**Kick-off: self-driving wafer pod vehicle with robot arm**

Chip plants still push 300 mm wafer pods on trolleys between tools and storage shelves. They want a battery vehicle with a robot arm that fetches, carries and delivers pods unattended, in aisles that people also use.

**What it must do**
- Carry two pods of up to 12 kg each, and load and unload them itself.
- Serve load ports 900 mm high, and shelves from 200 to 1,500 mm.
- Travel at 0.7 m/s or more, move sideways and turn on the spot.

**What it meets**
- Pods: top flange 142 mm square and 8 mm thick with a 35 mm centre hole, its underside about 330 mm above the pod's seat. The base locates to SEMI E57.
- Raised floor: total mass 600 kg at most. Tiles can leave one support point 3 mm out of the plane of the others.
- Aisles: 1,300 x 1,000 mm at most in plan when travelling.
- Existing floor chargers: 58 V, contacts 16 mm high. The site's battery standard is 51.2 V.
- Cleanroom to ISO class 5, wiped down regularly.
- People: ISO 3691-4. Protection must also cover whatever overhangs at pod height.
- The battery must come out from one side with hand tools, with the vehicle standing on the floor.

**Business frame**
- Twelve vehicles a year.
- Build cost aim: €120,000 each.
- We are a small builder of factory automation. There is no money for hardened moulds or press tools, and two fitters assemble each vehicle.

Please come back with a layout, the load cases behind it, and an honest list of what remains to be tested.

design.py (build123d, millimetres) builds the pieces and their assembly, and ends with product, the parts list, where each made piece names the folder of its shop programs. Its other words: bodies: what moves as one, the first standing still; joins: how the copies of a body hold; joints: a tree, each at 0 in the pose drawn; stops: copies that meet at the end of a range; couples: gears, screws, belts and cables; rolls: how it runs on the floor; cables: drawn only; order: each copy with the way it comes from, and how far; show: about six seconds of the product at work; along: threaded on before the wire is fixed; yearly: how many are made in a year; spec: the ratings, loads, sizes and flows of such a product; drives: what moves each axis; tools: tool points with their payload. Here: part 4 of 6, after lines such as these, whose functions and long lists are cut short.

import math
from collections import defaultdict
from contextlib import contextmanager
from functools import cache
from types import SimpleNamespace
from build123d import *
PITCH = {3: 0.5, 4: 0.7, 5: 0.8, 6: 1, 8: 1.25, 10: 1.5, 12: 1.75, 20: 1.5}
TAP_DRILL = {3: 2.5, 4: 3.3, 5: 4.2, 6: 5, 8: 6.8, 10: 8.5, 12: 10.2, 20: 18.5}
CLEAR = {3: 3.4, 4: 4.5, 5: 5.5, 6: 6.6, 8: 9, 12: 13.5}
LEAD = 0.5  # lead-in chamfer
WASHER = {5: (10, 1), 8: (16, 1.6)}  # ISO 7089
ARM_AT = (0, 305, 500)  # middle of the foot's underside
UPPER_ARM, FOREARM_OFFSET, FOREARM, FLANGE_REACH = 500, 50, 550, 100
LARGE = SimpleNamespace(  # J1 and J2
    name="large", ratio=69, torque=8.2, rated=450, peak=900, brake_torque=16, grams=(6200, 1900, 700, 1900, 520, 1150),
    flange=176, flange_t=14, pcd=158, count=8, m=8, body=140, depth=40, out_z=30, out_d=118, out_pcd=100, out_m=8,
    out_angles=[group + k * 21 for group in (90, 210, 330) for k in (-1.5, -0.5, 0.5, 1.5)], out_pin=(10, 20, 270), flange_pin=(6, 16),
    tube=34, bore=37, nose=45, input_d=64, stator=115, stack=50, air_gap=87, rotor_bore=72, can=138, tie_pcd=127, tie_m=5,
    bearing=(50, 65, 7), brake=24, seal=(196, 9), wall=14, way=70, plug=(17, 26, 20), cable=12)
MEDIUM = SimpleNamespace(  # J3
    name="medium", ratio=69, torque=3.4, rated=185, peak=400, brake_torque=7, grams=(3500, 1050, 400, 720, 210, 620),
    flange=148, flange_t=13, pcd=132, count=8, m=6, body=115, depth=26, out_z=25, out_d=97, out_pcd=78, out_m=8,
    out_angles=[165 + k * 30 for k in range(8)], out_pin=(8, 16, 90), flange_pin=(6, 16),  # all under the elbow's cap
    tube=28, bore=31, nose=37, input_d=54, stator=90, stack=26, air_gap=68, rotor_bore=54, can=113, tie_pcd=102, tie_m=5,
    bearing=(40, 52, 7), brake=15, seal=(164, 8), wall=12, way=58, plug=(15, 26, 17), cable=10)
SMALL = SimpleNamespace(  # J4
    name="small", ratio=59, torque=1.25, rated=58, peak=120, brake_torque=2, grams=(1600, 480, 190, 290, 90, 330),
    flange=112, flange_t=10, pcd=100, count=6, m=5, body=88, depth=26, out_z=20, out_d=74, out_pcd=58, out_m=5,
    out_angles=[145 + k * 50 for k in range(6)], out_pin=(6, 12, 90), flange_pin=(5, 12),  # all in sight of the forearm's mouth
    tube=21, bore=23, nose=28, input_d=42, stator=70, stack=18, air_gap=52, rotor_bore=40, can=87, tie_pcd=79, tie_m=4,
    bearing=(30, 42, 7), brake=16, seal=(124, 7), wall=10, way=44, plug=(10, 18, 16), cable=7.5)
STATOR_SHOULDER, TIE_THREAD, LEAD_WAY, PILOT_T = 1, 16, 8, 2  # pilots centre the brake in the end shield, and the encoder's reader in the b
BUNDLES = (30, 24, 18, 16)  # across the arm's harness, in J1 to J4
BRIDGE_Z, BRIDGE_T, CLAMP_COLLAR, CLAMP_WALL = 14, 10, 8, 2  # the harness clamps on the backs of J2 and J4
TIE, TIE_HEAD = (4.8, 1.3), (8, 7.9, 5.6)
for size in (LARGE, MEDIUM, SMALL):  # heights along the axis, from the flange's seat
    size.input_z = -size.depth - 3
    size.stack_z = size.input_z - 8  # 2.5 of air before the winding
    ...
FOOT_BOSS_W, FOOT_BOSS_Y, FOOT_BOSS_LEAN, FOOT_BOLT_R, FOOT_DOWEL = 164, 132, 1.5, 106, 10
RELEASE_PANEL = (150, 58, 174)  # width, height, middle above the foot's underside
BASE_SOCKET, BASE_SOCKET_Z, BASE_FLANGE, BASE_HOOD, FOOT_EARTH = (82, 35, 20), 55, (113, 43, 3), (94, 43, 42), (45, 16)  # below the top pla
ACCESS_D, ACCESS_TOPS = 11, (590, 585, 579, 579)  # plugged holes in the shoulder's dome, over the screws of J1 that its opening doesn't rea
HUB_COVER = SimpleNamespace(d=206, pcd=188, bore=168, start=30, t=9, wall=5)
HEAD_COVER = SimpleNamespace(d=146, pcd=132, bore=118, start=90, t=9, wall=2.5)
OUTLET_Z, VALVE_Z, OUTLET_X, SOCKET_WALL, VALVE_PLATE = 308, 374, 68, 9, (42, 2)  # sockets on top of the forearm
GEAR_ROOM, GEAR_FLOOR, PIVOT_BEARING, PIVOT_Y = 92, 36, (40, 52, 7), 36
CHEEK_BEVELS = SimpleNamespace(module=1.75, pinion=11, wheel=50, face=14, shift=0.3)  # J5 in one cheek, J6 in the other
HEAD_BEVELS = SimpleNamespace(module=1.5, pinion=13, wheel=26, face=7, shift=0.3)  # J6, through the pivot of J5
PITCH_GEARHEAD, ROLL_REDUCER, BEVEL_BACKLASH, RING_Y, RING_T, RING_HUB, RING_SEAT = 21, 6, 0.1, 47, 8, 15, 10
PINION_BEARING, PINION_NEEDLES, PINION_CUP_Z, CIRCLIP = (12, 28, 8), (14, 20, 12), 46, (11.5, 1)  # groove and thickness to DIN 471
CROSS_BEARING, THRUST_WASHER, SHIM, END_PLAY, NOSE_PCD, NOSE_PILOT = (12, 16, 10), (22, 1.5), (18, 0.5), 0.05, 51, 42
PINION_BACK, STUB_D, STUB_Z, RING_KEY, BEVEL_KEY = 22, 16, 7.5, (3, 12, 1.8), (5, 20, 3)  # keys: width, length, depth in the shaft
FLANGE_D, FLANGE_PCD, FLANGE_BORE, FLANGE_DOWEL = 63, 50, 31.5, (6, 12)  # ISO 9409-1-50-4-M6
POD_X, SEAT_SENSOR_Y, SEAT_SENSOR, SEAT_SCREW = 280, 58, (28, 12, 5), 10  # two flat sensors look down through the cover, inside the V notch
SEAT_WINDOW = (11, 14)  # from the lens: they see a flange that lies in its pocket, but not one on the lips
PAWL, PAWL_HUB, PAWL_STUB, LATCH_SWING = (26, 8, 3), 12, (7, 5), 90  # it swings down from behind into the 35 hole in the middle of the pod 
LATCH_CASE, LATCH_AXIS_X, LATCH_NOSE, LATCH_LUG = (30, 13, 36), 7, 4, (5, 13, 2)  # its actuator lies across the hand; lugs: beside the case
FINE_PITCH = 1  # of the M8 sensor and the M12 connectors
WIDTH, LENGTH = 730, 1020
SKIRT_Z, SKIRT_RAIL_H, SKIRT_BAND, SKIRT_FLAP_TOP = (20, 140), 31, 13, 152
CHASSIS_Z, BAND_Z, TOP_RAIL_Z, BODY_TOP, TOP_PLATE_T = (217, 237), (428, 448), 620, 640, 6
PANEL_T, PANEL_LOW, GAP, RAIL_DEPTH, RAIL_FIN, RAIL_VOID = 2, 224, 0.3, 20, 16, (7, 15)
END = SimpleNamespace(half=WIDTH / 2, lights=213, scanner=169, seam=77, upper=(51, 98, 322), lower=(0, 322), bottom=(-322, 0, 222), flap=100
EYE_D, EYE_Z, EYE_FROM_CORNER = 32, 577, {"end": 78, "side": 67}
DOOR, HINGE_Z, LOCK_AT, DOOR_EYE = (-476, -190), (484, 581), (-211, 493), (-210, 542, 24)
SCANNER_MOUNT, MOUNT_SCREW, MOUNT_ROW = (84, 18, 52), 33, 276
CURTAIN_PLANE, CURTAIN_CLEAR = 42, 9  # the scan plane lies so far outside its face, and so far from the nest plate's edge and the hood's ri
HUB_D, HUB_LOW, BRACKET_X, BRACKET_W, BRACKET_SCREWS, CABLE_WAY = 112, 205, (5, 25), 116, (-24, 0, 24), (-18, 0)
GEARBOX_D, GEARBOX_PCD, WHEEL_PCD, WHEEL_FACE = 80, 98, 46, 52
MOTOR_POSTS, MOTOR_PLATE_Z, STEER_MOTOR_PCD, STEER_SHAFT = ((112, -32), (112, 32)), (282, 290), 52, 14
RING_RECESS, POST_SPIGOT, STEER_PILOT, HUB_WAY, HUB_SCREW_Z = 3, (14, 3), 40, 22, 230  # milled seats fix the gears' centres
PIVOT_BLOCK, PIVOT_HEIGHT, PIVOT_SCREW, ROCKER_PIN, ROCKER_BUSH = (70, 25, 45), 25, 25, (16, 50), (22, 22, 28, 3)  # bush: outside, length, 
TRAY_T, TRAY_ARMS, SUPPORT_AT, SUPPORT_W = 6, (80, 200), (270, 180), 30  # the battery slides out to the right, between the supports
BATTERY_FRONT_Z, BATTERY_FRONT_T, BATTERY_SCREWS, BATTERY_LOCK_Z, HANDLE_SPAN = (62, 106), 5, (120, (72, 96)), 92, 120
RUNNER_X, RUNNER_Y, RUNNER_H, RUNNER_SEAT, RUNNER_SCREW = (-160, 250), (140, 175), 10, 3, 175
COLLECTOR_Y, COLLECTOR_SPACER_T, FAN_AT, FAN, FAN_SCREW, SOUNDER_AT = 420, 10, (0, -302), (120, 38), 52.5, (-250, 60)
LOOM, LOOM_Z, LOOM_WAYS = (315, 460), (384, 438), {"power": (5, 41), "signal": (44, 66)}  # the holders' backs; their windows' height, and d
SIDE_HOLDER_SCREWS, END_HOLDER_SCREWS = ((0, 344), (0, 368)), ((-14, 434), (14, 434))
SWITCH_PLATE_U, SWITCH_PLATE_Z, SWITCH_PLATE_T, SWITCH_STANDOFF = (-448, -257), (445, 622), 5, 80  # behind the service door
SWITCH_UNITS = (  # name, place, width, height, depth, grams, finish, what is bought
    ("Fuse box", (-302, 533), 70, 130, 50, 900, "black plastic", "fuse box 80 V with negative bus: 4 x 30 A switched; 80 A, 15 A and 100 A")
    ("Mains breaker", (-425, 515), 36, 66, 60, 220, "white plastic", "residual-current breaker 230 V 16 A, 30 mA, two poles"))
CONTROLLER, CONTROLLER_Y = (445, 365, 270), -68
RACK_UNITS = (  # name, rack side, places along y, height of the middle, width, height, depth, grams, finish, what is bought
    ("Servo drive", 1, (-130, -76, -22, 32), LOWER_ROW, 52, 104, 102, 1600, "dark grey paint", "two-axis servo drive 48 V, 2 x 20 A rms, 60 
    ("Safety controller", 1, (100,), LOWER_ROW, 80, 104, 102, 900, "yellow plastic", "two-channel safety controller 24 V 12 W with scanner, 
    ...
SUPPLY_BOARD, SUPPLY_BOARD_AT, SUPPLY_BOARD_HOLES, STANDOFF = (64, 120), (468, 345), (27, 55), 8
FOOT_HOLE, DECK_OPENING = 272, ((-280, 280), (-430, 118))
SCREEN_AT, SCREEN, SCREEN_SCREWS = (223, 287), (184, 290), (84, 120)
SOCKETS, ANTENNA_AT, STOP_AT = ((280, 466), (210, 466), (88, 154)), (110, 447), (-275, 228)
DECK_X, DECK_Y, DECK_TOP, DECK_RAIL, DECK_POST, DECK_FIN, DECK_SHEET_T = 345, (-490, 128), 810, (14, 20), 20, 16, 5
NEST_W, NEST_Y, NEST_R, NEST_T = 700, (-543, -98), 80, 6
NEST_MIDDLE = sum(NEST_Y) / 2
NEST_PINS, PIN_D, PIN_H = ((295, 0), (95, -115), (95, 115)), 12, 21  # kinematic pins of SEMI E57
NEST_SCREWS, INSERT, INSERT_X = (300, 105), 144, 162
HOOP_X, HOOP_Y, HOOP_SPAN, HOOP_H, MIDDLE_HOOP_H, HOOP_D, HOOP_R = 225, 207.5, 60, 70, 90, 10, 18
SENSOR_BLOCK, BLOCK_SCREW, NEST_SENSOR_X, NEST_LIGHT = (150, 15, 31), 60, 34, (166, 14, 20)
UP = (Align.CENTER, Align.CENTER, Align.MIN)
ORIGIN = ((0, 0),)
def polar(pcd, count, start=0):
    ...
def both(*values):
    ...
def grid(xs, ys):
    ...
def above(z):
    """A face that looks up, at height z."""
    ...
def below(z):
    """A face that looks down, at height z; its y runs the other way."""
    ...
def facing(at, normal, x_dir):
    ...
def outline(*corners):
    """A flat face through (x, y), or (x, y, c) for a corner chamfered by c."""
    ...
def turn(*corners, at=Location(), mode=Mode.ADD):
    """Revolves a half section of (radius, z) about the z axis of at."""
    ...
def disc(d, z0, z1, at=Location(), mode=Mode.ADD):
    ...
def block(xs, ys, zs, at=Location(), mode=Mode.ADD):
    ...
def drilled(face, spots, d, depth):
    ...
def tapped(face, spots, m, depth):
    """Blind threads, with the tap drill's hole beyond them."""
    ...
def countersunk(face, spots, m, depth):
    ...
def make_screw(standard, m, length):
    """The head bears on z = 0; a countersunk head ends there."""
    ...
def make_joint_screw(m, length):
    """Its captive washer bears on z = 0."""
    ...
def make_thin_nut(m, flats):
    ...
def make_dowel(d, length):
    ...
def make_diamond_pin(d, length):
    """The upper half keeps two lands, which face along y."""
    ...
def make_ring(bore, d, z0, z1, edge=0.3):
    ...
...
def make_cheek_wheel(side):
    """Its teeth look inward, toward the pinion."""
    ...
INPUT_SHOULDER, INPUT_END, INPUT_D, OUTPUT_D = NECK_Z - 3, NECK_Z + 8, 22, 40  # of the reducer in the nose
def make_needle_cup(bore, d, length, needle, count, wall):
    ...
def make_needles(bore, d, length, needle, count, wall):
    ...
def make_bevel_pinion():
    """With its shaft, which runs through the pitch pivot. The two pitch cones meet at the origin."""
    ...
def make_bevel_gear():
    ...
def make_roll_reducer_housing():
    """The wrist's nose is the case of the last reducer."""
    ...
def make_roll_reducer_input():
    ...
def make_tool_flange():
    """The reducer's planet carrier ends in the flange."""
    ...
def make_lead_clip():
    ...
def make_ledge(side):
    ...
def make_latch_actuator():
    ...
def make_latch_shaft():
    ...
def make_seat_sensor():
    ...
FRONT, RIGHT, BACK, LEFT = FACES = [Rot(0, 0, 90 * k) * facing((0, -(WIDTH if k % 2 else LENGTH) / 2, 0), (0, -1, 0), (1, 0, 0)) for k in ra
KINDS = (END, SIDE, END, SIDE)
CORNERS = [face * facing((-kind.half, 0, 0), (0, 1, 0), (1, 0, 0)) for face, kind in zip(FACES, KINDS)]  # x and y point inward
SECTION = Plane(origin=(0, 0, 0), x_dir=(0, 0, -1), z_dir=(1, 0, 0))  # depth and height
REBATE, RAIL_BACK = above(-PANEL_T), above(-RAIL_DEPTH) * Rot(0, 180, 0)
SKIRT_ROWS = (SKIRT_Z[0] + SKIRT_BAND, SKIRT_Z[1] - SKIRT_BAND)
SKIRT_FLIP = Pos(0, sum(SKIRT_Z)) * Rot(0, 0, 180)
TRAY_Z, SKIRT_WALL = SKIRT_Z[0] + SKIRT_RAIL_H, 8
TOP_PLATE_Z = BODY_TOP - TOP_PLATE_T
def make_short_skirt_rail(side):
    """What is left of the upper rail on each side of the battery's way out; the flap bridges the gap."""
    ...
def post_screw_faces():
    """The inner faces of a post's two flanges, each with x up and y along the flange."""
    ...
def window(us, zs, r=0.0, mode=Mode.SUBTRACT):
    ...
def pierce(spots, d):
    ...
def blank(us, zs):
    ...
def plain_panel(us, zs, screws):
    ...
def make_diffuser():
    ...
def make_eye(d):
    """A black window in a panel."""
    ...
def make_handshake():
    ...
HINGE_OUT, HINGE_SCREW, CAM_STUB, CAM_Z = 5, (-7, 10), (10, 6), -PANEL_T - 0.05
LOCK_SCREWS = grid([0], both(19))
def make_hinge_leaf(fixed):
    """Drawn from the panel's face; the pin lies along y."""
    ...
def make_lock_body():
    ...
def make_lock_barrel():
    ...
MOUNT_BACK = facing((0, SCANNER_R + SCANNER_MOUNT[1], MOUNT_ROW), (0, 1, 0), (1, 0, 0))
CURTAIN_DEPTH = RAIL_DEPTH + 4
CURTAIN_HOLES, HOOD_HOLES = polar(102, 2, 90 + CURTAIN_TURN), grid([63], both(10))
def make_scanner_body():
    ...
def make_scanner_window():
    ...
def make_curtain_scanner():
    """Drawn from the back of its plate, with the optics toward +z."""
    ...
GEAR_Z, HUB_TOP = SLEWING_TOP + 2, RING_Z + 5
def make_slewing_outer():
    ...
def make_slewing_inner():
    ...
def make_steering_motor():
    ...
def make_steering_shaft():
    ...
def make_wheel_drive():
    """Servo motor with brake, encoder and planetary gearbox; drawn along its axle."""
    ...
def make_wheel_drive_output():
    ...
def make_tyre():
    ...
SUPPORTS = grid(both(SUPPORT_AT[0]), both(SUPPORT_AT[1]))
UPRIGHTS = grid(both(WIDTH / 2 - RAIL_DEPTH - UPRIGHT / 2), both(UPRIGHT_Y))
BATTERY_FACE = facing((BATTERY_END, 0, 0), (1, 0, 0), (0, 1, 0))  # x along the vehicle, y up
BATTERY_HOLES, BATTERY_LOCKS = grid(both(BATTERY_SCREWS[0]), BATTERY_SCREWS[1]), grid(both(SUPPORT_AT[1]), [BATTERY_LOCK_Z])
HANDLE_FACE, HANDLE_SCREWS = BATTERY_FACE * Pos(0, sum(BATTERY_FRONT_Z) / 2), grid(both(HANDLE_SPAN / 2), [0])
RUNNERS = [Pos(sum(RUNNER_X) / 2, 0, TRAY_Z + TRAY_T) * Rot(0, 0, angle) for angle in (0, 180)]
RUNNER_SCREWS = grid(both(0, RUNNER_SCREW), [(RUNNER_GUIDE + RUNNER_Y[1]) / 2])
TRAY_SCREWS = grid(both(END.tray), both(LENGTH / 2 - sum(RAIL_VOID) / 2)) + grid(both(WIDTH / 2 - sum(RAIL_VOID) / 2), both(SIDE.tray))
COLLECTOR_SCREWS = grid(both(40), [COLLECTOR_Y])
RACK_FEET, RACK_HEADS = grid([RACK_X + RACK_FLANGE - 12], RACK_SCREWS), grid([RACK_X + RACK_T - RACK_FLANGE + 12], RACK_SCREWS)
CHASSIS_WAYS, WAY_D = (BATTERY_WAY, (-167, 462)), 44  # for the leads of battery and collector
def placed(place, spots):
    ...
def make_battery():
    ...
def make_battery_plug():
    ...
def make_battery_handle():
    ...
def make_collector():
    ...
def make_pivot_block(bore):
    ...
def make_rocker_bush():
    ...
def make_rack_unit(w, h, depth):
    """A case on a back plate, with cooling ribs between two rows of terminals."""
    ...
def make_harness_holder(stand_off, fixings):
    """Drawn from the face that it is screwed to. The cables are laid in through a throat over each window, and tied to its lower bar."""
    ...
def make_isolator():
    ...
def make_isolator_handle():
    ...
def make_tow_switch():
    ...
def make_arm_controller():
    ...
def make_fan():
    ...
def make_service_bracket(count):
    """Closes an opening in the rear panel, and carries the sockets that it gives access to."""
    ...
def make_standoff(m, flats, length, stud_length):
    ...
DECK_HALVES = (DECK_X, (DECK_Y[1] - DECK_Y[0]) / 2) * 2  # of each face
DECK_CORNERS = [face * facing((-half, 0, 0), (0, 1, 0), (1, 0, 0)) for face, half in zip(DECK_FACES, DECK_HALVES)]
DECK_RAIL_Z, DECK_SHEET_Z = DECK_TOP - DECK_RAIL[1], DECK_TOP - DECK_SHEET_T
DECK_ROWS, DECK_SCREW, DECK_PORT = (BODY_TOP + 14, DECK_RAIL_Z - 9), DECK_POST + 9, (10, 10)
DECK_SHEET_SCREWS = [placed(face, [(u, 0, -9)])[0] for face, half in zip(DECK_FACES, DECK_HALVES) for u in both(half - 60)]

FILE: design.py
SCREEN_HOLES = placed(Pos(*SCREEN_AT), grid(*map(both, SCREEN_SCREWS)))
NEST = Pos(0, NEST_MIDDLE, DECK_TOP)
NEST_HALF = (NEST_Y[1] - NEST_Y[0]) / 2
NEST_FIXINGS = grid(*map(both, NEST_SCREWS))
PIN_SPOTS = [(side * x, y) for side in (1, -1) for x, y in NEST_PINS]
HOOP_SPOTS = grid(both(HOOP_X), both(HOOP_Y))
BLOCK_Y = NEST_HALF - SENSOR_BLOCK[1] / 2
NEST_UNDER_SCREWS = PIN_SPOTS + [(x + dx, y) for x, y in HOOP_SPOTS for dx in both(HOOP_SPAN / 2)] + grid([0], both(HOOP_SPAN / 2)) + grid(both(BLOCK_SCREW), both(BLOCK_Y))
NEST_WAYS = ((0, NEST_HALF - 30), (0, 72 - NEST_HALF))  # for the sensors' leads


def make_top_plate():
    x, y = WIDTH / 2 - RAIL_DEPTH - GAP, LENGTH / 2 - RAIL_DEPTH - GAP
    with BuildPart() as plate:
        with BuildSketch(Plane.XY.offset(TOP_PLATE_Z)):
            add(outline((-x, -y, 5), (x, -y, 5), (x, y, 5), (-x, y, 5)))
            window(*DECK_OPENING, 20)
            pierce([ARM_AT[:2]], FOOT_HOLE)
            window(both(FOOT_BOSS_W / 2 + 2), (ARM_AT[1], ARM_AT[1] + FOOT_BOSS_Y + 2), 6)
            window([SCREEN_AT[0] + dx for dx in both(SCREEN[0] / 2 - 15)], [SCREEN_AT[1] + dy for dy in both(SCREEN[1] / 2 - 15)], 4)
        extrude(amount=TOP_PLATE_T)
        countersunk(above(BODY_TOP), UPRIGHTS, 6, TOP_PLATE_T)
        drilled(above(BODY_TOP), SCREEN_HOLES, CLEAR[4], TOP_PLATE_T)
        drilled(above(BODY_TOP), [*SOCKETS, STOP_AT], 20.5, TOP_PLATE_T)
        drilled(above(BODY_TOP), [ANTENNA_AT], 6, TOP_PLATE_T)
        for corner in DECK_CORNERS:
            countersunk(corner * Pos(*DECK_PORT) * below(TOP_PLATE_Z), ORIGIN, 6, TOP_PLATE_T)
    return plate.part


def make_touch_screen():
    with BuildPart() as screen:
        with BuildSketch():
            RectangleRounded(*SCREEN, 5)
        extrude(amount=7)
        chamfer(screen.edges().group_by(Axis.Z)[-1], 1.5)
        with BuildSketch():
            RectangleRounded(SCREEN[0] - 32, SCREEN[1] - 32, 4)
        extrude(amount=-38)
        block(both(SCREEN[0] / 2 - 25), both(SCREEN[1] / 2 - 28), (4, 7), mode=Mode.SUBTRACT)
        drilled(below(0), grid(*map(both, SCREEN_SCREWS)), 4, 5)
    return screen.part


def make_screen_glass():
    with BuildPart() as glass:
        block(both(SCREEN[0] / 2 - 26.5), both(SCREEN[1] / 2 - 29.5), (4, 6))
    return glass.part


def make_grommet():
    with BuildPart() as bush:
        turn((3.3, -DECK_SHEET_T - 1, 0.3), (6.3, -DECK_SHEET_T - 1, LEAD), (6.3, 0), (4.7, 0), (4.7, NEST_T, 0.3), (3.3, NEST_T, 0.3))
    return bush.part


def make_cable_bush(hole, wall):
    with BuildPart() as bush:
        turn((hole / 2 - 3, -wall - 1.5, LEAD), (hole / 2, -wall - 1.5), (hole / 2 + 1, -wall), (hole / 2, -wall), (hole / 2, 0), (hole / 2 + 3, 0), (hole / 2 + 3, 2, LEAD), (hole / 2 - 3, 2, 1))
    return bush.part


def make_capped_socket():
    with BuildPart() as socket:
        turn((0, -24), (10, -24, 1), (10, 0), (17, 0), (17, 4, 1), (13, 4), (13, 8), (15, 8), (15, 21, 2), (0, 21))
        block((-22, 22), (-3, 3), (9, 13))
    return socket.part


def make_antenna():
    with BuildPart() as rod:
        turn((0, -12), (3, -12, LEAD), (3, 0), (4.5, 0), (4.5, 7), (5.5, 7), (5.5, 85), (3, 108), (2.6, 144, 1.2), (0, 144))
    return rod.part


def make_stop_guard():
    with BuildPart() as guard:
        turn((0, -44), (8, -44), (8, -18), (10, -18), (10, 0), (32, 0), (32, 50, 1), (29, 50), (29, 12), (11, 12), (11, 26), (0, 26))
        block((-40, 40), (-14, 14), (30, 50), Rot(0, 0, 135), Mode.SUBTRACT)
    return guard.part


def make_stop_button():
    with BuildPart() as button:
        turn((0, 26), (9, 26), (9, 38), (20, 38, 1), (20, 52, 4), (0, 54))
    return button.part


def make_deck_post():
    reach, fin = DECK_POST + DECK_FIN, PANEL_T + 5
    with BuildPart() as bar:
        with BuildSketch(Plane.XY.offset(BODY_TOP)) as section:
            Polygon((0, 0), (DECK_POST, 0), (DECK_POST, PANEL_T), (reach, PANEL_T), (reach, fin), (DECK_POST - 4, fin), (DECK_POST - 4, DECK_POST - 4), (fin, DECK_POST - 4), (fin, reach),
                    (PANEL_T, reach), (PANEL_T, DECK_POST), (0, DECK_POST), align=None)
            fillet(section.vertices().sort_by_distance((0, 0))[0], 4)
            pierce([DECK_PORT], TAP_DRILL[6])
        extrude(amount=DECK_RAIL_Z - BODY_TOP)
        drilled(Pos(*DECK_PORT) * below(BODY_TOP), ORIGIN, 6, 14)
        for face in (facing((DECK_SCREW, PANEL_T, 0), (0, -1, 0), (0, 0, 1)), facing((PANEL_T, DECK_SCREW, 0), (-1, 0, 0), (0, 0, 1))):
            drilled(face, grid(DECK_ROWS, [0]), 4, 5)
    return bar.part

def deck_rail(half):
    depth, low, fin = DECK_RAIL[0], DECK_RAIL_Z - DECK_FIN, PANEL_T + 5
    with BuildPart() as rail:
        with BuildSketch(SECTION):
            Polygon((PANEL_T, low), (fin, low), (fin, DECK_RAIL_Z), (depth, DECK_RAIL_Z), (depth, DECK_SHEET_Z), (3, DECK_SHEET_Z), (3, DECK_TOP), (0, DECK_TOP), (0, DECK_RAIL_Z),
                    (PANEL_T, DECK_RAIL_Z), align=None)
        extrude(amount=half - depth, both=True)
        for side in (1, -1):  # the fin stops short of the posts
            block((side * (half - DECK_POST - DECK_FIN - 1), side * half), (low, DECK_RAIL_Z), (-depth, 0), mode=Mode.SUBTRACT)
        drilled(REBATE, [(0, DECK_ROWS[1])], 4, 5)
        tapped(facing((0, DECK_SHEET_Z, -9), (0, 1, 0), (1, 0, 0)), grid(both(half - 60), [0]), 3, 8)
    return rail.part


def make_end_deck_rail():
    return deck_rail(DECK_HALVES[0])


def make_side_deck_rail():
    return deck_rail(DECK_HALVES[1])


def deck_panel_screws(half):
    return grid(both(half - DECK_SCREW), DECK_ROWS) + [(0, DECK_ROWS[1])]


def make_end_deck_panel():
    return plain_panel(both(DECK_HALVES[0] - DECK_POST), (BODY_TOP, DECK_RAIL_Z), deck_panel_screws(DECK_HALVES[0]))


def make_side_deck_panel():
    return plain_panel(both(DECK_HALVES[1] - DECK_POST), (BODY_TOP, DECK_RAIL_Z), deck_panel_screws(DECK_HALVES[1]))


def make_deck_corner():
    with BuildPart() as cube:
        block((0, DECK_RAIL[0] - 0.1), (0, DECK_RAIL[0] - 0.1), (0, DECK_RAIL[1]))
        fillet(cube.edges().filter_by(Axis.Z).sort_by_distance((0, 0, 0))[0], 4)
        disc(TAP_DRILL[6] - 0.2, -10, 0, Pos(*DECK_PORT))
    return cube.part


def make_deck_top():
    with BuildPart() as sheet:
        with BuildSketch(Plane.XY.offset(DECK_SHEET_Z)):
            blank(both(DECK_X - 3), (DECK_Y[0] + 3, DECK_Y[1] - 3))
            with Locations(*DECK_CORNERS):
                Rectangle(2 * (DECK_RAIL[0] + GAP), 2 * (DECK_RAIL[0] + GAP), mode=Mode.SUBTRACT)
            pierce(placed(NEST, NEST_WAYS), 13)
        extrude(amount=DECK_SHEET_T)
        countersunk(above(DECK_TOP), DECK_SHEET_SCREWS, 3, DECK_SHEET_T)
        drilled(above(DECK_TOP), placed(NEST, NEST_FIXINGS), 5, DECK_SHEET_T)
    return sheet.part


def make_nest_plate():
    with BuildPart() as plate:
        with BuildSketch():
            RectangleRounded(NEST_W, 2 * NEST_HALF, NEST_R)
            with Locations(*grid(both(INSERT_X), [0])):
                RectangleRounded(INSERT + 0.6, INSERT + 0.6, 3, mode=Mode.SUBTRACT)
            with Locations(*grid(both(NEST_W / 2), [0])):
                Rectangle(2 * NEST_LIGHT[1], NEST_LIGHT[0] + 0.6, mode=Mode.SUBTRACT)
            pierce(NEST_WAYS, 9)
        extrude(amount=NEST_T)
        countersunk(above(NEST_T), NEST_FIXINGS, 5, NEST_T)
        countersunk(below(0), [(x, -y) for x, y in NEST_UNDER_SCREWS], 5, NEST_T)
    return plate.part


def make_nest_insert():
    with BuildPart() as insert:
        with BuildSketch():
            RectangleRounded(INSERT, INSERT, 3)
        extrude(amount=NEST_T)
    return insert.part


def make_nest_light():
    length, w, h = NEST_LIGHT
    inner, outer = NEST_W / 2 - w + GAP, NEST_W / 2
    with BuildPart() as bar:
        with BuildSketch(Plane.XZ):
            Polygon((inner, 0), (DECK_X, 0), (DECK_X, NEST_T - h), (outer, NEST_T - h), (outer, NEST_T), (inner, NEST_T), align=None)
        extrude(amount=length / 2, both=True)
    return bar.part


def make_nest_pin():
    with BuildPart() as pin:
        face = outline((0, 0), (PIN_D / 2, 0), (PIN_D / 2, PIN_H), (0, PIN_H))
        revolve(Plane.XZ * face.fillet_2d(4, [face.vertices().sort_by_distance((PIN_D, PIN_H))[0]]), Axis.Z)
        tapped(below(0), ORIGIN, 5, 12)
    return pin.part


def hoop(high):
    with BuildPart() as rod:
        with BuildLine(Plane.XZ):
            FilletPolyline((-HOOP_SPAN / 2, 0), (-HOOP_SPAN / 2, high), (HOOP_SPAN / 2, high), (HOOP_SPAN / 2, 0), radius=HOOP_R)
        with BuildSketch(), Locations((-HOOP_SPAN / 2, 0)):
            Circle(HOOP_D / 2)
        sweep()
        tapped(below(0), grid(both(HOOP_SPAN / 2), [0]), 5, 12)
    return rod.part


def make_guide_hoop():
    return hoop(HOOP_H)


def make_middle_hoop():
    return hoop(MIDDLE_HOOP_H)


BLOCK_FACE = facing((0, -SENSOR_BLOCK[1] / 2, 19), (0, -1, 0), (1, 0, 0))


def make_sensor_block():
    with BuildPart() as bar:
        Box(*SENSOR_BLOCK, align=UP)
        tapped(below(0), grid(both(BLOCK_SCREW), [0]), 5, 12)
        tapped(BLOCK_FACE, grid(both(NEST_SENSOR_X), [0]), 3, 8)
    return bar.part


def make_nest_sensor():
    with BuildPart() as sensor:
        block((-14, 14), (-7, 7), (0, 6))
        for x in both(8):
            disc(5, 6, 7, Pos(x, 0))
        drilled(above(6), ORIGIN, CLEAR[3], 6)
    return sensor.part


# ================================================================ fittings on the arm
def make_release_panel():
    """Selector and button that release the arm's brakes by hand."""
    with BuildPart() as panel:
        with BuildSketch():
            RectangleRounded(*RELEASE_PANEL[:2], 7)
        extrude(amount=3)
        turn((0, 3), (11, 3), (10, 17, 1.5), (0, 17), at=Pos(-14, -4))
        turn((0, 3), (11, 3), (11, 6), (8, 6), (8, 9, 1), (0, 9), at=Pos(22, -2))
        with Locations(*grid([-44], range(-18, 15, 8)), (-27, -21)):  # a lamp for each axis
            Cylinder(2.5, 4.5, align=UP)
        drilled(above(3), PANEL_SCREWS, CLEAR[4], 3)
    return panel.part


def make_angled_plug(m, d, high, reach):
    """A socket with its right-angled plug, which points toward +x."""
    with BuildPart() as plug:
        turn((0, -10), (m / 2, -10, 1), (m / 2, 0), (d / 2 + 2, 0), (d / 2 + 2, 4), (d / 2 - 2, 4), (d / 2 - 2, 0.2 * high), (d / 2, 0.2 * high), (d / 2, 0.55 * high), (d / 2 - 1.5, 0.55 * high),
             (d / 2 - 1.5, high, 3), (0, high))
        turn((0, 0), (d / 2 - 2.5, 0), (d / 2 - 2.5, 0.7 * reach), (d / 2 - 4, reach), (0, reach), at=facing((0, 0, high - d / 2), (1, 0, 0), (0, 1, 0)))
    return plug.part


def make_valve_plate():
    d, t = VALVE_PLATE
    with BuildPart() as plate:
        with BuildSketch():
            Circle(d / 2)
            pierce(ORIGIN, 12.5)
            pierce(VALVE_SCREWS, CLEAR[3])
        extrude(amount=t)
    return plate.part


def make_base_socket():
    w, h, deep = BASE_SOCKET
    with BuildPart() as socket:
        with BuildSketch():
            RectangleRounded(*BASE_FLANGE[:2], 4)
        extrude(amount=BASE_FLANGE[2])
        with BuildSketch():
            RectangleRounded(w, h, 6)
        extrude(amount=-deep)
        turn((BUNDLES[0] / 2, -deep), (BUNDLES[0] / 2 + CLAMP_WALL, -deep), (BUNDLES[0] / 2 + CLAMP_WALL, -deep - CLAMP_COLLAR), (BUNDLES[0] / 2, -deep - CLAMP_COLLAR))  # clamps the harness
        block(both(28), both(12), (-7, BASE_FLANGE[2]), mode=Mode.SUBTRACT)
        countersunk(above(BASE_FLANGE[2]), BASE_SCREWS, 4, BASE_FLANGE[2])
        drilled(above(BASE_FLANGE[2]), HOOD_SCREWS, 4, 11)
    return socket.part


def make_base_plug():
    w, h, high = BASE_HOOD
    with BuildPart() as hood:
        with BuildSketch():
            RectangleRounded(w - 4, h, 6)
        extrude(amount=high)
        block(both(27.8), both(11.8), (-9, 0))
        disc(30, w / 2 - 2, w / 2 + 14, facing((0, 0, high / 2), (1, 0, 0), (0, 1, 0)))  # cable gland
        drilled(above(high), HOOD_SCREWS, CLEAR[4], high)
    return hood.part


def make_access_plug():
    with BuildPart() as plug:
        turn((0, 0), (ACCESS_D / 2, 0), (ACCESS_D / 2, -6, LEAD), (ACCESS_D / 2 - 1.5, -6), (ACCESS_D / 2 - 1.5, -1.5), (0, -1.5))
    return plug.part


def make_thread_plug():
    with BuildPart() as plug:
        turn((0, -5), (3, -5, LEAD), (3, 0, LEAD), (0, 0))
        block(both(3), both(0.5), (-1.5, 0), mode=Mode.SUBTRACT)
    return plug.part


def make_lifting_plug():
    with BuildPart() as plug:
        turn((0, -7), (6, -7, 0.8), (6, 0), (11.5, 0), (11.5, 3.5, 0.8), (0, 3.5))
        block((-7, 7), (-0.8, 0.8), (2, 3.5), mode=Mode.SUBTRACT)
    return plug.part


def make_threaded_sensor(m, inside, outside):
    with BuildPart() as sensor:
        turn((0, -inside), (m / 2, -inside, LEAD), (m / 2, 0), (m / 2 + 1.5, 0), (m / 2 + 1.5, min(outside, 3), 0.4), (m / 2 - 1, min(outside, 3)), (m / 2 - 1, outside + 0.5), (0, outside + 0.5))
    return sensor.part


# ================================================================ pieces
pieces, shapes = {}, {}
ALUMINIUM, PROFILE, SHEET, STEEL, STAINLESS = "aluminium 6061-T6", "aluminium 6063-T6", "aluminium 5052-H32", "mild steel S235", "stainless steel 304"
SILVER, RED, WHITE, BLACK, DARK = "#c4c4c8 paint", "#d2301f paint", "#f6f6f8 paint", "black plastic", "#26262a paint"


def made(name, material, finish, *size, shape=None):
    """A piece of the shop's; its folder and its function carry its name."""
    folder = name.lower().replace(" ", "_")
    pieces[name] = {"folder": folder, "material": material, "finish": finish}
    shapes[name] = cache(lambda: (shape or globals()["make_" + folder])(*size))


def bought(name, what, finish, grams, shape, *size, material="steel", **more):
    pieces[name] = {"bought": what, "finish": finish, "material": material, "grams": grams, **more}
    shapes[name] = cache(lambda: shape(*size))


def standard(name, what, shape, *size, finish="stainless steel"):
    pieces[name] = {"bought": what, "finish": finish}
    shapes[name] = cache(lambda: shape(*size))
    return name


def threads(face, spots, m, depth, male=False, pitch=None):
    return [{"male": male, "d": m, "pitch": pitch or PITCH[m], "from": list((face * Pos(*spot)).position), "to": list((face * Pos(*spot, -depth)).position)} for spot in spots]


def stud(m, depth, pitch=None):
    return threads(above(0), ORIGIN, m, depth, True, pitch)


def bearing(name, size, kind="sealed"):
    what = "{} ball bearing {} x {} x {}".format(kind, *size)
    grams = round((size[1] ** 2 - size[0] ** 2) * size[2] * 0.0022)
    bought(name + " inner ring", what, "ground steel", grams, make_bearing_inner, *size, material="bearing steel")
    bought(name + " outer ring", what, "ground steel", grams, make_bearing_outer, *size, material="bearing steel")


for name in ("End top rail", "Side top rail", "Long post", "Short post", "Skirt post"):
    made(name, PROFILE, RED)
for name in ("End middle rail", "Side middle rail", "End skirt rail", "Side skirt rail", "Upright", "Deck post", "End deck rail", "Side deck rail"):
    made(name, PROFILE, "#d4d4d8 paint")
for name, side in (("Front short rail", 1), ("Rear short rail", -1)):
    made(name, PROFILE, "#d4d4d8 paint", side, shape=make_short_skirt_rail)
for name in ("End upper panel", "Right upper panel", "Left upper panel", "End scanner panel", "Side scanner panel", "Front lower panel", "Rear lower panel", "Side lower panel", "Earth cover",
             "End skirt panel", "Side skirt panel", "End skirt flap", "Side skirt flap", "Door", "Door jamb", "End deck panel", "Side deck panel", "Deck top", "Top plate", "Board bracket", "Switch plate"):
    made(name, SHEET, SILVER)
made("Single socket bracket", SHEET, DARK, 1, shape=make_service_bracket)
made("Double socket bracket", SHEET, DARK, 2, shape=make_service_bracket)
for name in ("Right rack", "Left rack"):
    made(name, STEEL, SILVER)
for name in ("Corner cap", "Skirt cap", "Deck corner", "Scanner hood"):
    made(name, "PA12", BLACK)
made("Side harness holder", "PA12", BLACK, 0, SIDE_HOLDER_SCREWS, shape=make_harness_holder)
made("End harness holder", "PA12", BLACK, LENGTH / 2 - RAIL_DEPTH - LOOM[1], END_HOLDER_SCREWS, shape=make_harness_holder)
for name in ("Tray", "Support", "Pedestal base", "Pedestal tube", "Pedestal top", "Motor plate", "Wheel bracket", "Rocker", "Stringer", "Battery front"):
    made(name, STEEL, DARK)
made("Rocker lug", STEEL, "blackened steel", ROCKER_BUSH[0], shape=make_pivot_block)
made("Rocker pillow", STEEL, "blackened steel", ROCKER_PIN[0], shape=make_pivot_block)
for name in ("Runner", "Collector spacer"):
    made(name, "acetal (POM)", BLACK)
made("Chassis", STEEL, "#b8b8bc paint")
for name in ("Steering hub", "Motor post"):
    made(name, "steel C45", "blackened steel")
for name in ("Steering gear", "Steering pinion", "Pitch trunnion", "Hollow trunnion", "Pinion sleeve"):
    made(name, "alloy steel 42CrMo4", "bright steel")
for name in ("Curtain plate", "Lock cam", "Latch pawl", "Nest pin", "Guide hoop", "Middle hoop", "Centring ring", "Valve plate"):
    made(name, STAINLESS, "stainless steel")
for name in ("Wheel hub", "Sensor block"):
    made(name, ALUMINIUM, "#1c1c20 paint")
for name in ("Foot", "Shoulder", "Upper arm", "Elbow", "Forearm"):
    made(name, "aluminium A356", WHITE)  # the foundry hardens them to T6
for name in ("Shoulder cap", "Elbow cap"):
    made(name, "PA12", WHITE)
for name in ("Shoulder gasket", "Elbow gasket"):
    made(name, "foam", "#d8d8dc rubber")  # closed-cell EPDM
for name in ("Wrist fork", "Wrist cover", "Wrist head", "Hand adapter", "Hand body", "Scanner mount"):
    made(name, ALUMINIUM, "aluminium")
made("Hand cover", SHEET, "aluminium")
made("Left ledge", ALUMINIUM, "aluminium", 1, shape=make_ledge)
made("Right ledge", ALUMINIUM, "aluminium", -1, shape=make_ledge)
made("Ledge pad", "acetal (POM)", "#5a5048 plastic")  # a conductive grade
made("Hub cover", ALUMINIUM, WHITE, HUB_COVER, shape=make_round_cover)
made("Head cover", ALUMINIUM, WHITE, HEAD_COVER, shape=make_round_cover)
made("Nest plate", SHEET, "#2c2c30 paint")
made("Nest insert", "acrylic", "#d0ced2 plastic")
made("Nest light", "acrylic", "white plastic")  # an opal strip, without a lamp behind it
made("Diffuser", "acrylic", "white plastic")
made("Status diffuser", "acrylic", "#50ffb4 plastic", shape=make_diffuser)
pieces["Status diffuser"]["folder"] = pieces["Diffuser"]["folder"]
made("Light board", "FR4", "white plastic")
made("Supply board", "FR4", "green plastic")

for s in (LARGE, MEDIUM, SMALL):
    size = s.name.capitalize()
    reducer = f"cycloidal reducer, hollow shaft, {s.flange} flange, {s.ratio} to 1, {s.rated + 40} N m, with crossed roller bearing"
    motor = f"frameless torque motor {s.stator} x {s.stack}, bore {s.rotor_bore}, {s.torque} N m"
    brake, encoder = f"spring-applied hollow brake {s.brake_torque} N m, 24 V, {s.can} across, pilot {s.brake_pilot}", f"absolute ring encoder, bore {s.bearing[0] - 2}, 18 bit, multiturn, pilot {s.reader_pilot}"
    bought(f"{size} reducer housing", reducer, "grey steel", s.grams[0], make_reducer_housing, s, threads=threads(below(-s.depth), tie_spots(s), s.tie_m, TIE_THREAD))
    bought(f"{size} reducer output", reducer, "bright steel", s.grams[1], make_reducer_output, s, threads=threads(above(s.out_z), output_spots(s), s.out_m, 2 * s.out_m + 2))
    bought(f"{size} reducer input", reducer, "bright steel", s.grams[2], make_reducer_input, s)
    bought(f"{size} stator", motor, "copper", s.grams[3], make_stator, s)
    bought(f"{size} rotor", motor, "nickel", s.grams[4], make_rotor, s)
    bought(f"{size} brake body", brake, "zinc steel", s.grams[5], make_brake_body, s, threads=threads(below(s.brake_z), encoder_spots(s) + plug_spots(s) + clamp_spots(s), 3, 7))
    bought(f"{size} brake hub", brake, "blackened steel", s.grams[5] // 20, make_brake_hub, s)
    bought(f"{size} brake disc", brake, "blackened steel", s.grams[5] // 20, make_brake_disc, s)
    bought(f"{size} encoder reader", encoder, "aluminium", 45, make_encoder_reader, s, material="aluminium")
    bought(f"{size} encoder ring", encoder, "blackened steel", 40, make_encoder_ring, s)
    bought(f"{size} joint seal", f"rotary shaft seal {s.flange} x {s.seal[0]} x {s.seal[1]}, FKM", "black rubber", s.flange // 3, make_joint_seal, s, material="rubber FKM")
    bearing(f"{size} rotor bearing", s.bearing)
    made(f"{size} rotor shaft", "steel C45", "bright steel", s, shape=make_rotor_shaft)
    made(f"{size} motor housing", ALUMINIUM, "aluminium", s, shape=make_motor_housing)
    made(f"{size} end shield", ALUMINIUM, "aluminium", s, shape=make_end_shield)
    made(f"{size} cable tube", ALUMINIUM, "aluminium", s, shape=make_cable_tube)
    bought(f"{size} drive plug", f"hybrid connector, keyed, 4 x 20 A and 6 signal poles, socket and latching plug with a clamp for {s.cable} mm cable", BLACK, 2 * s.cable, make_drive_plug, s, material="PA6")
CLAMPED = {2: BUNDLES[1], 4: BUNDLES[3]}  # the drives that carry a harness clamp
for size, s, bundle, length, grams in (("Large", LARGE, CLAMPED[2], 250, 1.8), ("Small", SMALL, CLAMPED[4], 200, 1.45)):
    made(f"{size} harness clamp", "PA12", "white plastic", s, bundle, shape=make_harness_clamp)
    bought(f"{size} cable tie", f"cable tie {TIE[0]} x {length}, nylon, 220 N", BLACK, grams, make_cable_tie, bundle + 2 * CLAMP_WALL, material="PA66")
for name, bundle in (("Upper arm anchor", BUNDLES[1]), ("Forearm anchor", BUNDLES[3])):
    bought(name, f"cable anchor to bond with epoxy, with padded strap for {bundle} mm", BLACK, bundle // 4, make_harness_anchor, bundle, material="PA66")

bought("Access plug", f"flush hole plug for an {ACCESS_D} hole", "white plastic", 0.5, make_access_plug, material="TPE")

WRIST_SERVO = "servo motor 400 W, 0.55 N m, 8000 rpm, with absolute encoder and 0.6 N m brake"
for axis, side, motor, grams in (("Pitch", 1, f"{WRIST_SERVO}, planetary gearhead {PITCH_GEARHEAD} to 1, 20 N m", 1250), ("Roll", -1, WRIST_SERVO, 900)):
    gears = "straight bevel gear pair, case-hardened and ground, module {0.module}, {0.pinion} and {0.wheel} teeth, for the {1} axis".format(CHEEK_BEVELS, axis.lower())
    bought(f"{axis} motor", motor, "black paint", grams, make_wrist_motor, side)
    bought(f"{axis} motor shaft", motor, "bright steel", 22, make_wrist_motor_shaft)
    bought(f"{axis} pinion", gears, "bright steel", 70, make_cheek_pinion, material="case-hardening steel 16MnCr5")
    bought(f"{axis} ring gear", gears, "bright steel", 410, make_cheek_wheel, side, material="case-hardening steel 16MnCr5")
BEVELS = "straight bevel gear pair, case-hardened and ground, module {0.module}, {0.pinion} and {0.wheel} teeth".format(HEAD_BEVELS)
bought("Bevel pinion", BEVELS, "bright steel", 44, make_bevel_pinion, material="case-hardening steel 16MnCr5", threads=threads(above(RING_Y + RING_HUB - 0.5), ORIGIN, 4, 10))
bought("Bevel gear", BEVELS, "bright steel", 125, make_bevel_gear, material="case-hardening steel 16MnCr5")
NOSE_REDUCER = f"planetary gearbox {FLANGE_D} across, {ROLL_REDUCER} to 1, 30 N m, 55 N m peak, output flange ISO 9409-1-50-4-M6 on angular contact bearings for 110 N m of tilt"
bought("Roll reducer housing", NOSE_REDUCER, "stainless steel", 520, make_roll_reducer_housing)
bought("Roll reducer input", NOSE_REDUCER, "bright steel", 90, make_roll_reducer_input, threads=threads(below(STUB_Z + 0.5), ORIGIN, 6, 12))
bought("Tool flange", NOSE_REDUCER, "stainless steel", 480, make_tool_flange, threads=threads(above(FLANGE_REACH), polar(FLANGE_PCD, 4, 45), 6, 13))
for name, (width, length, _), grams in (("Ring key", RING_KEY, 1), ("Bevel key", BEVEL_KEY, 4)):
    bought(name, f"parallel key DIN 6885 A {width} x {width} x {length}", "bright steel", grams, make_key, width, length)
END_WASHERS = {3: (3.2, 9, 0.8), 4: (4.3, 12, 1), 6: (6.4, 18, 1.6)}
for m, (bore, d, t) in END_WASHERS.items():
    bought(f"Large washer M{m}", f"large washer ISO 7093, {bore} x {d} x {t}", "stainless steel", round(0.0062 * (d * d - bore * bore) * t, 1), make_ring, bore, d, 0, t, 0.1)
bought("Thrust washer", "thrust washer 12 x {} x {}, bronze".format(*THRUST_WASHER), "bronze", 3, make_ring, CROSS_BEARING[0] + 0.2, THRUST_WASHER[0], 0, THRUST_WASHER[1], 0.1, material="phosphor bronze")
for name, bore, d in (("Shim", CROSS_BEARING[0], SHIM[0]), ("Gear shim", STUB_D, INPUT_D), ("Pivot shim", PIVOT_BEARING[0], PIVOT_BEARING[0] + 5)):
    bought(name, f"shim ring {bore} x {d} x {SHIM[1]}, picked in steps of 0.025 to set mesh and end play", "bright steel", round(0.0061 * (d * d - bore * bore) * SHIM[1], 2), make_ring, bore + 0.1, d, 0, SHIM[1], 0.05)
for cup, needles, size, grams in (("Needle cup", "Needles", (*CROSS_BEARING, 1.5, 22, 0.5), (2.53, 2.07)), ("Pinion needle cup", "Pinion needles", (*PINION_NEEDLES, 2, 18, 1), (5.8, 4.7))):
    what = "drawn cup needle bearing HK{0}{2}, {0} x {1} x {2}".format(*size)
    bought(cup, what, "bright steel", grams[0], make_needle_cup, *size, material="case-hardened sheet steel")
    bought(needles, what, "bright steel", grams[1], make_needles, *size, material="bearing steel 100Cr6 needles in a steel cage")
bought("Circlip", "shaft circlip DIN 471 12 x 1, groove 11.5 x 1.1", "blackened steel", 0.5, make_circlip, material="spring steel", flexible=True)
bearing("Pinion bearing", PINION_BEARING)
bearing("Pivot bearing", PIVOT_BEARING)
O_RINGS = {name: standard(f"{name} O-ring", f"ORING {bore:g}x2", make_o_ring, bore, 2, finish="black rubber") for name, bore in
           (("Hub cover", HUB_COVER.bore - 3.5), ("Head cover", HEAD_COVER.bore - 3.5), ("Wrist cover", GEAR_ROOM - 3.5))}
LATCH_ACTUATOR = "flat servo actuator 24 V 3 W, {} x {} x {}, 0.15 N m, 0.3 N m peak, steel gears, output on two ball bearings, with driver and position sensor".format(*LATCH_CASE)
bought("Latch actuator", LATCH_ACTUATOR, "black paint", 32, make_latch_actuator, material="aluminium")
bought("Latch actuator shaft", LATCH_ACTUATOR, "bright steel", 5, make_latch_shaft, threads=threads(above(PAWL[2] / 2 - 0.2), ORIGIN, 3, 7))
bought("Seat sensor", "flat convergent-beam optical sensor {} x {} x {}, on from {} to {} mm only, 24 V, lead at its side".format(*SEAT_SENSOR, *SEAT_WINDOW), BLACK, 4, make_seat_sensor, material="PBT")
bought("Port sensor", "optical distance sensor M8 x 1, 24 V", "stainless steel", 14, make_threaded_sensor, 8, 38, 2, threads=stud(8, 38, FINE_PITCH))
bought("Hand socket", "circular connector M12 x 1, 12 poles, keyed, with plug", "nickel", 30, make_threaded_sensor, 12, 12, 34, threads=stud(12, 12, FINE_PITCH))
bought("Forearm outlet", "circular connector M23, 19 poles, keyed, with angled plug", "nickel", 160, make_angled_plug, 20, 25, 60, 58, threads=stud(20, 10, 1.5))
bought("Valve outlet", "circular connector M12 x 1, keyed, with angled plug", BLACK, 22, make_angled_plug, 12, 13, 26, 22, threads=stud(12, 10, FINE_PITCH))
bought("Base socket", "heavy-duty connector 16B, keyed, 24 x 20 A and 60 signal poles, panel socket with cable clamp", "grey paint", 190, make_base_socket, material="aluminium",
       threads=threads(above(BASE_FLANGE[2]), HOOD_SCREWS, 4, 11))
bought("Base plug", "heavy-duty connector 16B, keyed, hood with plug", "grey paint", 330, make_base_plug, material="aluminium")
bought("Lead clip", "cable clip for 10 mm, screwed", "white plastic", 2, make_lead_clip, material="PA6")
bought("Lifting plug", "screw plug M12", "#606068 plastic", 2, make_lifting_plug, material="PA6", threads=stud(12, 7))
bought("Thread plug", "slotted screw plug M6 x 5", "white plastic", 0.2, make_thread_plug, material="PA6", threads=stud(6, 5))
bought("Brake release panel", "brake release panel 24 V, with selector and push button", "black paint", 180, make_release_panel, material="aluminium")

SLEWING_RING = "crossed roller slewing ring 80 x 165 x 22, static 50.9 kN"
STEERING_MOTOR = "planetary servo gear motor 48 V 150 W, 30 to 1, 13 N m, with absolute encoder and 0.6 N m spring brake"
WHEEL_DRIVE = "planetary servo wheel drive 48 V 400 W, 30 to 1, 34 N m, with encoder and 2 N m brake"
bought("Slewing outer ring", SLEWING_RING, "ground steel", 1479, make_slewing_outer, material="bearing steel")
bought("Slewing inner ring", SLEWING_RING, "ground steel", 1121, make_slewing_inner, material="bearing steel")
bought("Steering motor", STEERING_MOTOR, "black paint", 2540, make_steering_motor, threads=threads(below(MOTOR_PLATE_Z[1]), polar(STEER_MOTOR_PCD, 4, 45), 5, 10))
bought("Steering motor shaft", STEERING_MOTOR, "bright steel", 60, make_steering_shaft)
bought("Wheel drive", WHEEL_DRIVE, "black paint", 4300, make_wheel_drive)
bought("Wheel drive output", WHEEL_DRIVE, "bright steel", 600, make_wheel_drive_output, threads=threads(above(WHEEL_FACE), polar(WHEEL_PCD, 5), 6, 14))
bought("Tyre", "polyurethane tread 200 x 40, 92 Shore A", "#b06a20 plastic", 470, make_tyre, material="polyurethane")

SCANNER = "safety laser scanner 270 degrees, 24 V 8 W"

bought("Safety scanner", SCANNER, "#f2cc10 paint", 1050, make_scanner_body, material="aluminium", threads=threads(MOUNT_BACK * above(-SCANNER_MOUNT[1]), grid(both(20), [0]), 5, 9))
bought("Scanner window", SCANNER, BLACK, 150, make_scanner_window, material="PC")
bought("Curtain scanner", f"safety laser scanner for a vertical field, 270 degrees, 24 V 8 W, scan plane {CURTAIN_DEPTH + CURTAIN_PLANE} from its lugs", BLACK, 800, make_curtain_scanner, material="aluminium",
       threads=threads(above(0), CURTAIN_HOLES, 4, 8))
bought("Handshake unit", "optical handshake unit SEMI E84, 24 V", "#303034 plastic", 60, make_handshake, material="ABS")
# The windows are drawn without the sensors that look through them
bought("Panel eye", "round infrared window 32", BLACK, 4, make_eye, EYE_D, material="PC")
bought("Door eye", "round infrared window 24", BLACK, 3, make_eye, DOOR_EYE[2], material="PC")
bought("Fixed hinge leaf", "butt hinge 30 x 28, black", "black paint", 12, make_hinge_leaf, True, material="zinc")
bought("Door hinge leaf", "butt hinge 30 x 28, black", "black paint", 12, make_hinge_leaf, False, material="zinc")
bought("Lock body", "cam lock with plate and detent", "black paint", 45, make_lock_body, material="zinc", threads=threads(above(3), LOCK_SCREWS, 3, 3))
bought("Lock barrel", "cam lock with plate and detent", "chrome", 10, make_lock_barrel, material="zinc", threads=threads(below(CAM_Z - 1.8), ORIGIN, 4, 6))
bought("Battery", "lithium-ion battery 51.2 V 50 Ah with protection, thermistor and management", "black paint", 35000, make_battery, threads=threads(BATTERY_FACE, BATTERY_HOLES, 6, 14))
bought("Battery plug", "battery plug 80 V 160 A, keyed, with two data poles", "grey plastic", 160, make_battery_plug, material="PC")
bought("Battery handle", f"bow handle {HANDLE_SPAN} x 40, M6", "stainless steel", 150, make_battery_handle, threads=threads(below(0), HANDLE_SCREWS, 6, 14))
bought("Rocker bush", "flanged sintered bronze bush {} x {} x {}, flange {} x {}".format(ROCKER_PIN[0], *ROCKER_BUSH), "bronze", 32, make_rocker_bush, material="sintered bronze")
bought("Charging collector", "sprung charging collector, two poles and a pilot contact, 58 V 80 A, 8 mm stroke", "copper", 700, make_collector, material="copper", threads=threads(above(0), grid(both(40), [0]), 6, 12))
bought("Arm controller", "six-axis robot controller 230 V 2000 W, with drives, brake outputs, Ethernet, two-channel stop inputs and safe speed monitoring", "#d8d8d0 paint", 38000, make_arm_controller,
       threads=threads(below(0), [(side * x, CONTROLLER_Y - y) for side in (1, -1) for x, y in RACK_HEADS], 8, 14))
bought("Filter fan", "fan 120 x 38 with filter, 24 V 6 W", BLACK, 380, make_fan, material="PBT")
bought("Standoff", "hexagon standoff M3 x 8, male and female", "brass", 2, make_standoff, 3, 5.5, STANDOFF, 5, material="brass", threads=stud(3, 5) + threads(above(STANDOFF), ORIGIN, 3, 6))
bought("Long standoff", f"hexagon standoff M5 x {SWITCH_STANDOFF}, male and female", "zinc steel", 52, make_standoff, 5, 10, SWITCH_STANDOFF, 8,
       threads=stud(5, 8) + threads(above(SWITCH_STANDOFF), ORIGIN, 5, 10))
for name, _, _, _, w, h, depth, grams, finish, what in RACK_UNITS:
    bought(name, what, finish, grams, make_rack_unit, w, h, depth)
for name, _, w, h, depth, grams, finish, what in SWITCH_UNITS:
    bought(name, what, finish, grams, make_rack_unit, w, h, depth)
MAIN_SWITCH = "battery isolator 80 V 150 A with precharge, detent and lockable handle"
bought("Isolator", MAIN_SWITCH, "grey plastic", 420, make_isolator, material="PA6")
bought("Isolator handle", MAIN_SWITCH, "red plastic", 30, make_isolator_handle, material="PA6")
bought("Tow switch", "key switch M20, 24 V 6 A, 1 NO and 2 positively opening NC, key trapped while on", BLACK, 45, make_tow_switch, material="PA6", threads=stud(20, 18, 1.5))
bought("Sounder", "warning sounder M20, 24 V 20 mA, 85 dB", BLACK, 18, make_threaded_sensor, 20, 20, 9, material="ABS", threads=stud(20, 20, 1.5))
bought("Touch screen", "touch panel 10 inch, 24 V 12 W", "#303034 plastic", 1300, make_touch_screen, material="aluminium", threads=threads(below(0), grid(*map(both, SCREEN_SCREWS)), 4, 5))
bought("Screen glass", "touch panel 10 inch, 24 V 12 W", "#a8acb0 plastic", 150, make_screen_glass, material="glass")
bought("Service socket", "panel socket M20 with screw cap, USB or Ethernet", BLACK, 25, make_capped_socket, material="PA6", threads=stud(20, 24, 1.5))
bought("Antenna", "rod antenna 2.4 and 5 GHz", BLACK, 18, make_antenna, material="ABS", threads=stud(6, 12))
bought("Stop guard", "emergency stop button with guard, 40 mm head, 2 NC", "#e8b420 plastic", 80, make_stop_guard, material="PA6", threads=stud(20, 18, 1.5))
bought("Emergency stop button", "emergency stop button with guard, 40 mm head, 2 NC", "red plastic", 15, make_stop_button, material="PA6")
bought("Grommet", "rubber grommet for a 9 hole", "black rubber", 1, make_grommet, material="rubber EPDM")
for name, hole, wall in (("Hub grommet", HUB_WAY, HUB_TOP - HUB_LOW), ("Chassis grommet", WAY_D, CHASSIS_Z[1] - CHASSIS_Z[0])):
    bought(name, f"rubber grommet for a {hole} hole in {wall} plate", "black rubber", hole // 3, make_cable_bush, hole, wall, material="rubber EPDM")
standard("Clinch nut M3", "CLINCH M3", make_clinch_nut, finish="zinc steel")
standard("Earth washer", "ISO7089 M6", make_ring, 6.4, 12, 0, 1.6, 0.1)
bought("Nest sensor", "optical presence sensor 24 V", "#505058 plastic", 6, make_nest_sensor, material="ABS")

# ================================================================ places, bodies and the order of assembly
places, bodies, joins, order = defaultdict(list), defaultdict(list, vehicle=[]), [], []
bench = [order]  # the steps of the group that is being built
HERE = Location()
FLIP = above(-PANEL_T) * Rot(0, 180, 0)  # a panel turned over, for the opposite face


def way(place, x=0, y=0, z=1):
    return [round(v, 6) for v in (place * Pos(x, y, z)).position - place.position]


def point(place, *at):
    return [round(v, 3) for v in (place * Pos(*at or (0, 0, 0))).position]


def copy_of(name, place, body="vehicle"):
    places[name].append(place)
    bodies[body].append(f"{name}-{len(places[name])}")
    return bodies[body][-1]


def step(copies, comes=None, travel=60, path=None):
    how = {"path": path} if path else {"from": list(comes), "travel": travel} if comes and bench[-1] else {}
    bench[-1].append({"put": list(copies), **how})


def put(name, place, comes=None, travel=60, body="vehicle", path=None):
    copy = copy_of(name, place, body)
    step([copy], comes, travel, path)
    return copy


@contextmanager
def group(name, comes, travel, path=None):
    """What is built aside, then brought in as one."""
    bench.append([])
    yield
    steps = bench.pop()
    bench[-1].append({"group": name, "steps": steps})
    step(["@" + name], comes, travel, path)


def joint_screw(m, length):
    name = f"Joint screw M{m}x{length}"
    bought(name, f"socket cap screw M{m} x {length}, 12.9, with captive hardened washer", "blackened steel", round(0.0062 * m * m * (length + 3 * m), 1), make_joint_screw, m, length,
           threads=stud(m, length - WASHER[m][1]))
    return name


def screws(kind, m, length, face, spots, body="vehicle", travel=None, via=(), then=()):
    """Screws that can't come straight come by the points via, or by the moves then.

    Machine screws go in with medium thread lock, but for those that hold acrylic or the earth wires.
    They are A2-70; the long ones of M6 and over, which carry wheels and joints, are blackened 12.9.
    """
    iso = {"Cap": "ISO4762", "Button": "ISO7380", "Sunk": "ISO10642", "Tapping": "TAPPING"}.get(kind)
    size = f"{'M' * (kind != 'Tapping')}{m}x{length}"
    finish = "blackened steel" if m >= 6 and length > 20 else "stainless steel"
    name = joint_screw(m, length) if kind == "Joint" else standard(f"{kind} screw {size}", f"{iso} {size}", make_screw, iso, m, length, finish=finish)
    travel = travel or length + 5
    if not (via or then):
        return step([copy_of(name, face * Pos(*spot), body) for spot in spots], way(face), travel)
    for spot in spots:
        halts = [(face * Pos(*spot, z)).position for z in (0, travel)] + [place.position for place in via]
        put(name, face * Pos(*spot), body=body, path=[[round(v, 4) for v in b - a] for a, b in zip(halts, halts[1:])] + [list(move) for move in then])


def thin_nuts(m, pitch, flats, face, spots, body="vehicle"):
    name = standard(f"Thin nut M{m}", f"ISO4035 M{m}x{pitch}", make_thin_nut, m, flats)
    step([copy_of(name, face * Pos(*spot), body) for spot in spots], way(face), 2 * m)


def dowels(d, length, face, spots, host, body):
    """Pressed in until their middles lie in the face."""
    name = standard(f"Dowel {d}x{length}", f"ISO2338 {d}x{length}", make_dowel, d, length)
    pins = [copy_of(name, face * Pos(*spot, -length / 2), body) for spot in spots]
    step(pins, way(face), length)
    joins.extend([pin, host, "press"] for pin in pins)


def diamond_pin(d, length, face, spots, host, body, travel):
    """Clocks a piece that a spigot in the face's middle centres; its flats leave room along the radius."""
    name, (x, y) = f"Diamond pin {d}x{length}", spots[0]
    bought(name, f"diamond locating pin {d} x {length}, hardened and ground, to press in", "ground steel", round(0.0052 * d * d * length, 1), make_diamond_pin, d, length)
    joins.append([put(name, face * Pos(x, y, -length / 2) * Rot(0, 0, math.degrees(math.atan2(y, x))), way(face), travel, body), host, "press"])


def earth_screw(face):
    """On a masked spot, with the earth wires' ring terminals"""
    put("Earth washer", face, way(face), 10)
    screws("Cap", 6, 12, face * above(1.6), ORIGIN)


def fit_bearing(name, place, comes, travel, shaft_body, housing_body):
    rings = copy_of(name + " inner ring", place, shaft_body), copy_of(name + " outer ring", place, housing_body)
    step(rings, comes, travel)
    return rings


def hinge(name, on, moves, place, limits=None, **more):
    joints.append({"name": name, "type": "hinge", "on": on, "moves": moves, "at": point(place), "axis": way(place), **({"range": list(limits)} if limits else {}), **more})


joints, stops, couples, drives = [], [], [], []
Z, DOWNWARD = (0, 0, 1), (0, 0, -1)

# ---------------------------------------------------------------- skirt and tray
def side_name(kind):
    return "End" if kind is END else "Side"


def mirrored(spots):
    return [(-u, z) for u, z in spots]


def screw_posts(rows):
    for corner in CORNERS:
        for face in post_screw_faces():
            screws("Cap", 5, 10, corner * face, grid(rows, [0]))


put("Tray", HERE)
for face, kind in zip(FACES, KINDS):
    put(f"{side_name(kind)} skirt rail", face, DOWNWARD, 20)
screws("Sunk", 5, 16, above(TRAY_Z + TRAY_T), TRAY_SCREWS)
put("Collector spacer", Pos(0, COLLECTOR_Y, TRAY_Z), DOWNWARD, 40)
put("Charging collector", Pos(0, COLLECTOR_Y, TRAY_Z - COLLECTOR_SPACER_T), DOWNWARD, 40)
screws("Cap", 6, 25, above(TRAY_Z + TRAY_T), COLLECTOR_SCREWS)
step([copy_of("Support", Pos(*spot)) for spot in SUPPORTS], Z, 170)
screws("Cap", 8, 20, below(TRAY_Z), SUPPORTS)
for runner in RUNNERS:
    put("Runner", runner, Z, 20)
    screws("Sunk", 4, 16, runner * above(RUNNER_H), RUNNER_SCREWS)
for corner in CORNERS:
    skirt_post = put("Skirt post", corner, Z, 130)
    joins.append([put("Skirt cap", corner * above(SKIRT_Z[1]), Z, 20), skirt_post, "glue"])
for face, kind in zip(FACES, KINDS):
    for name in ("Front short rail", "Rear short rail") if face is RIGHT else (f"{side_name(kind)} skirt rail",):
        put(name, face * SKIRT_FLIP, way(face), 40)
screw_posts(SKIRT_ROWS)
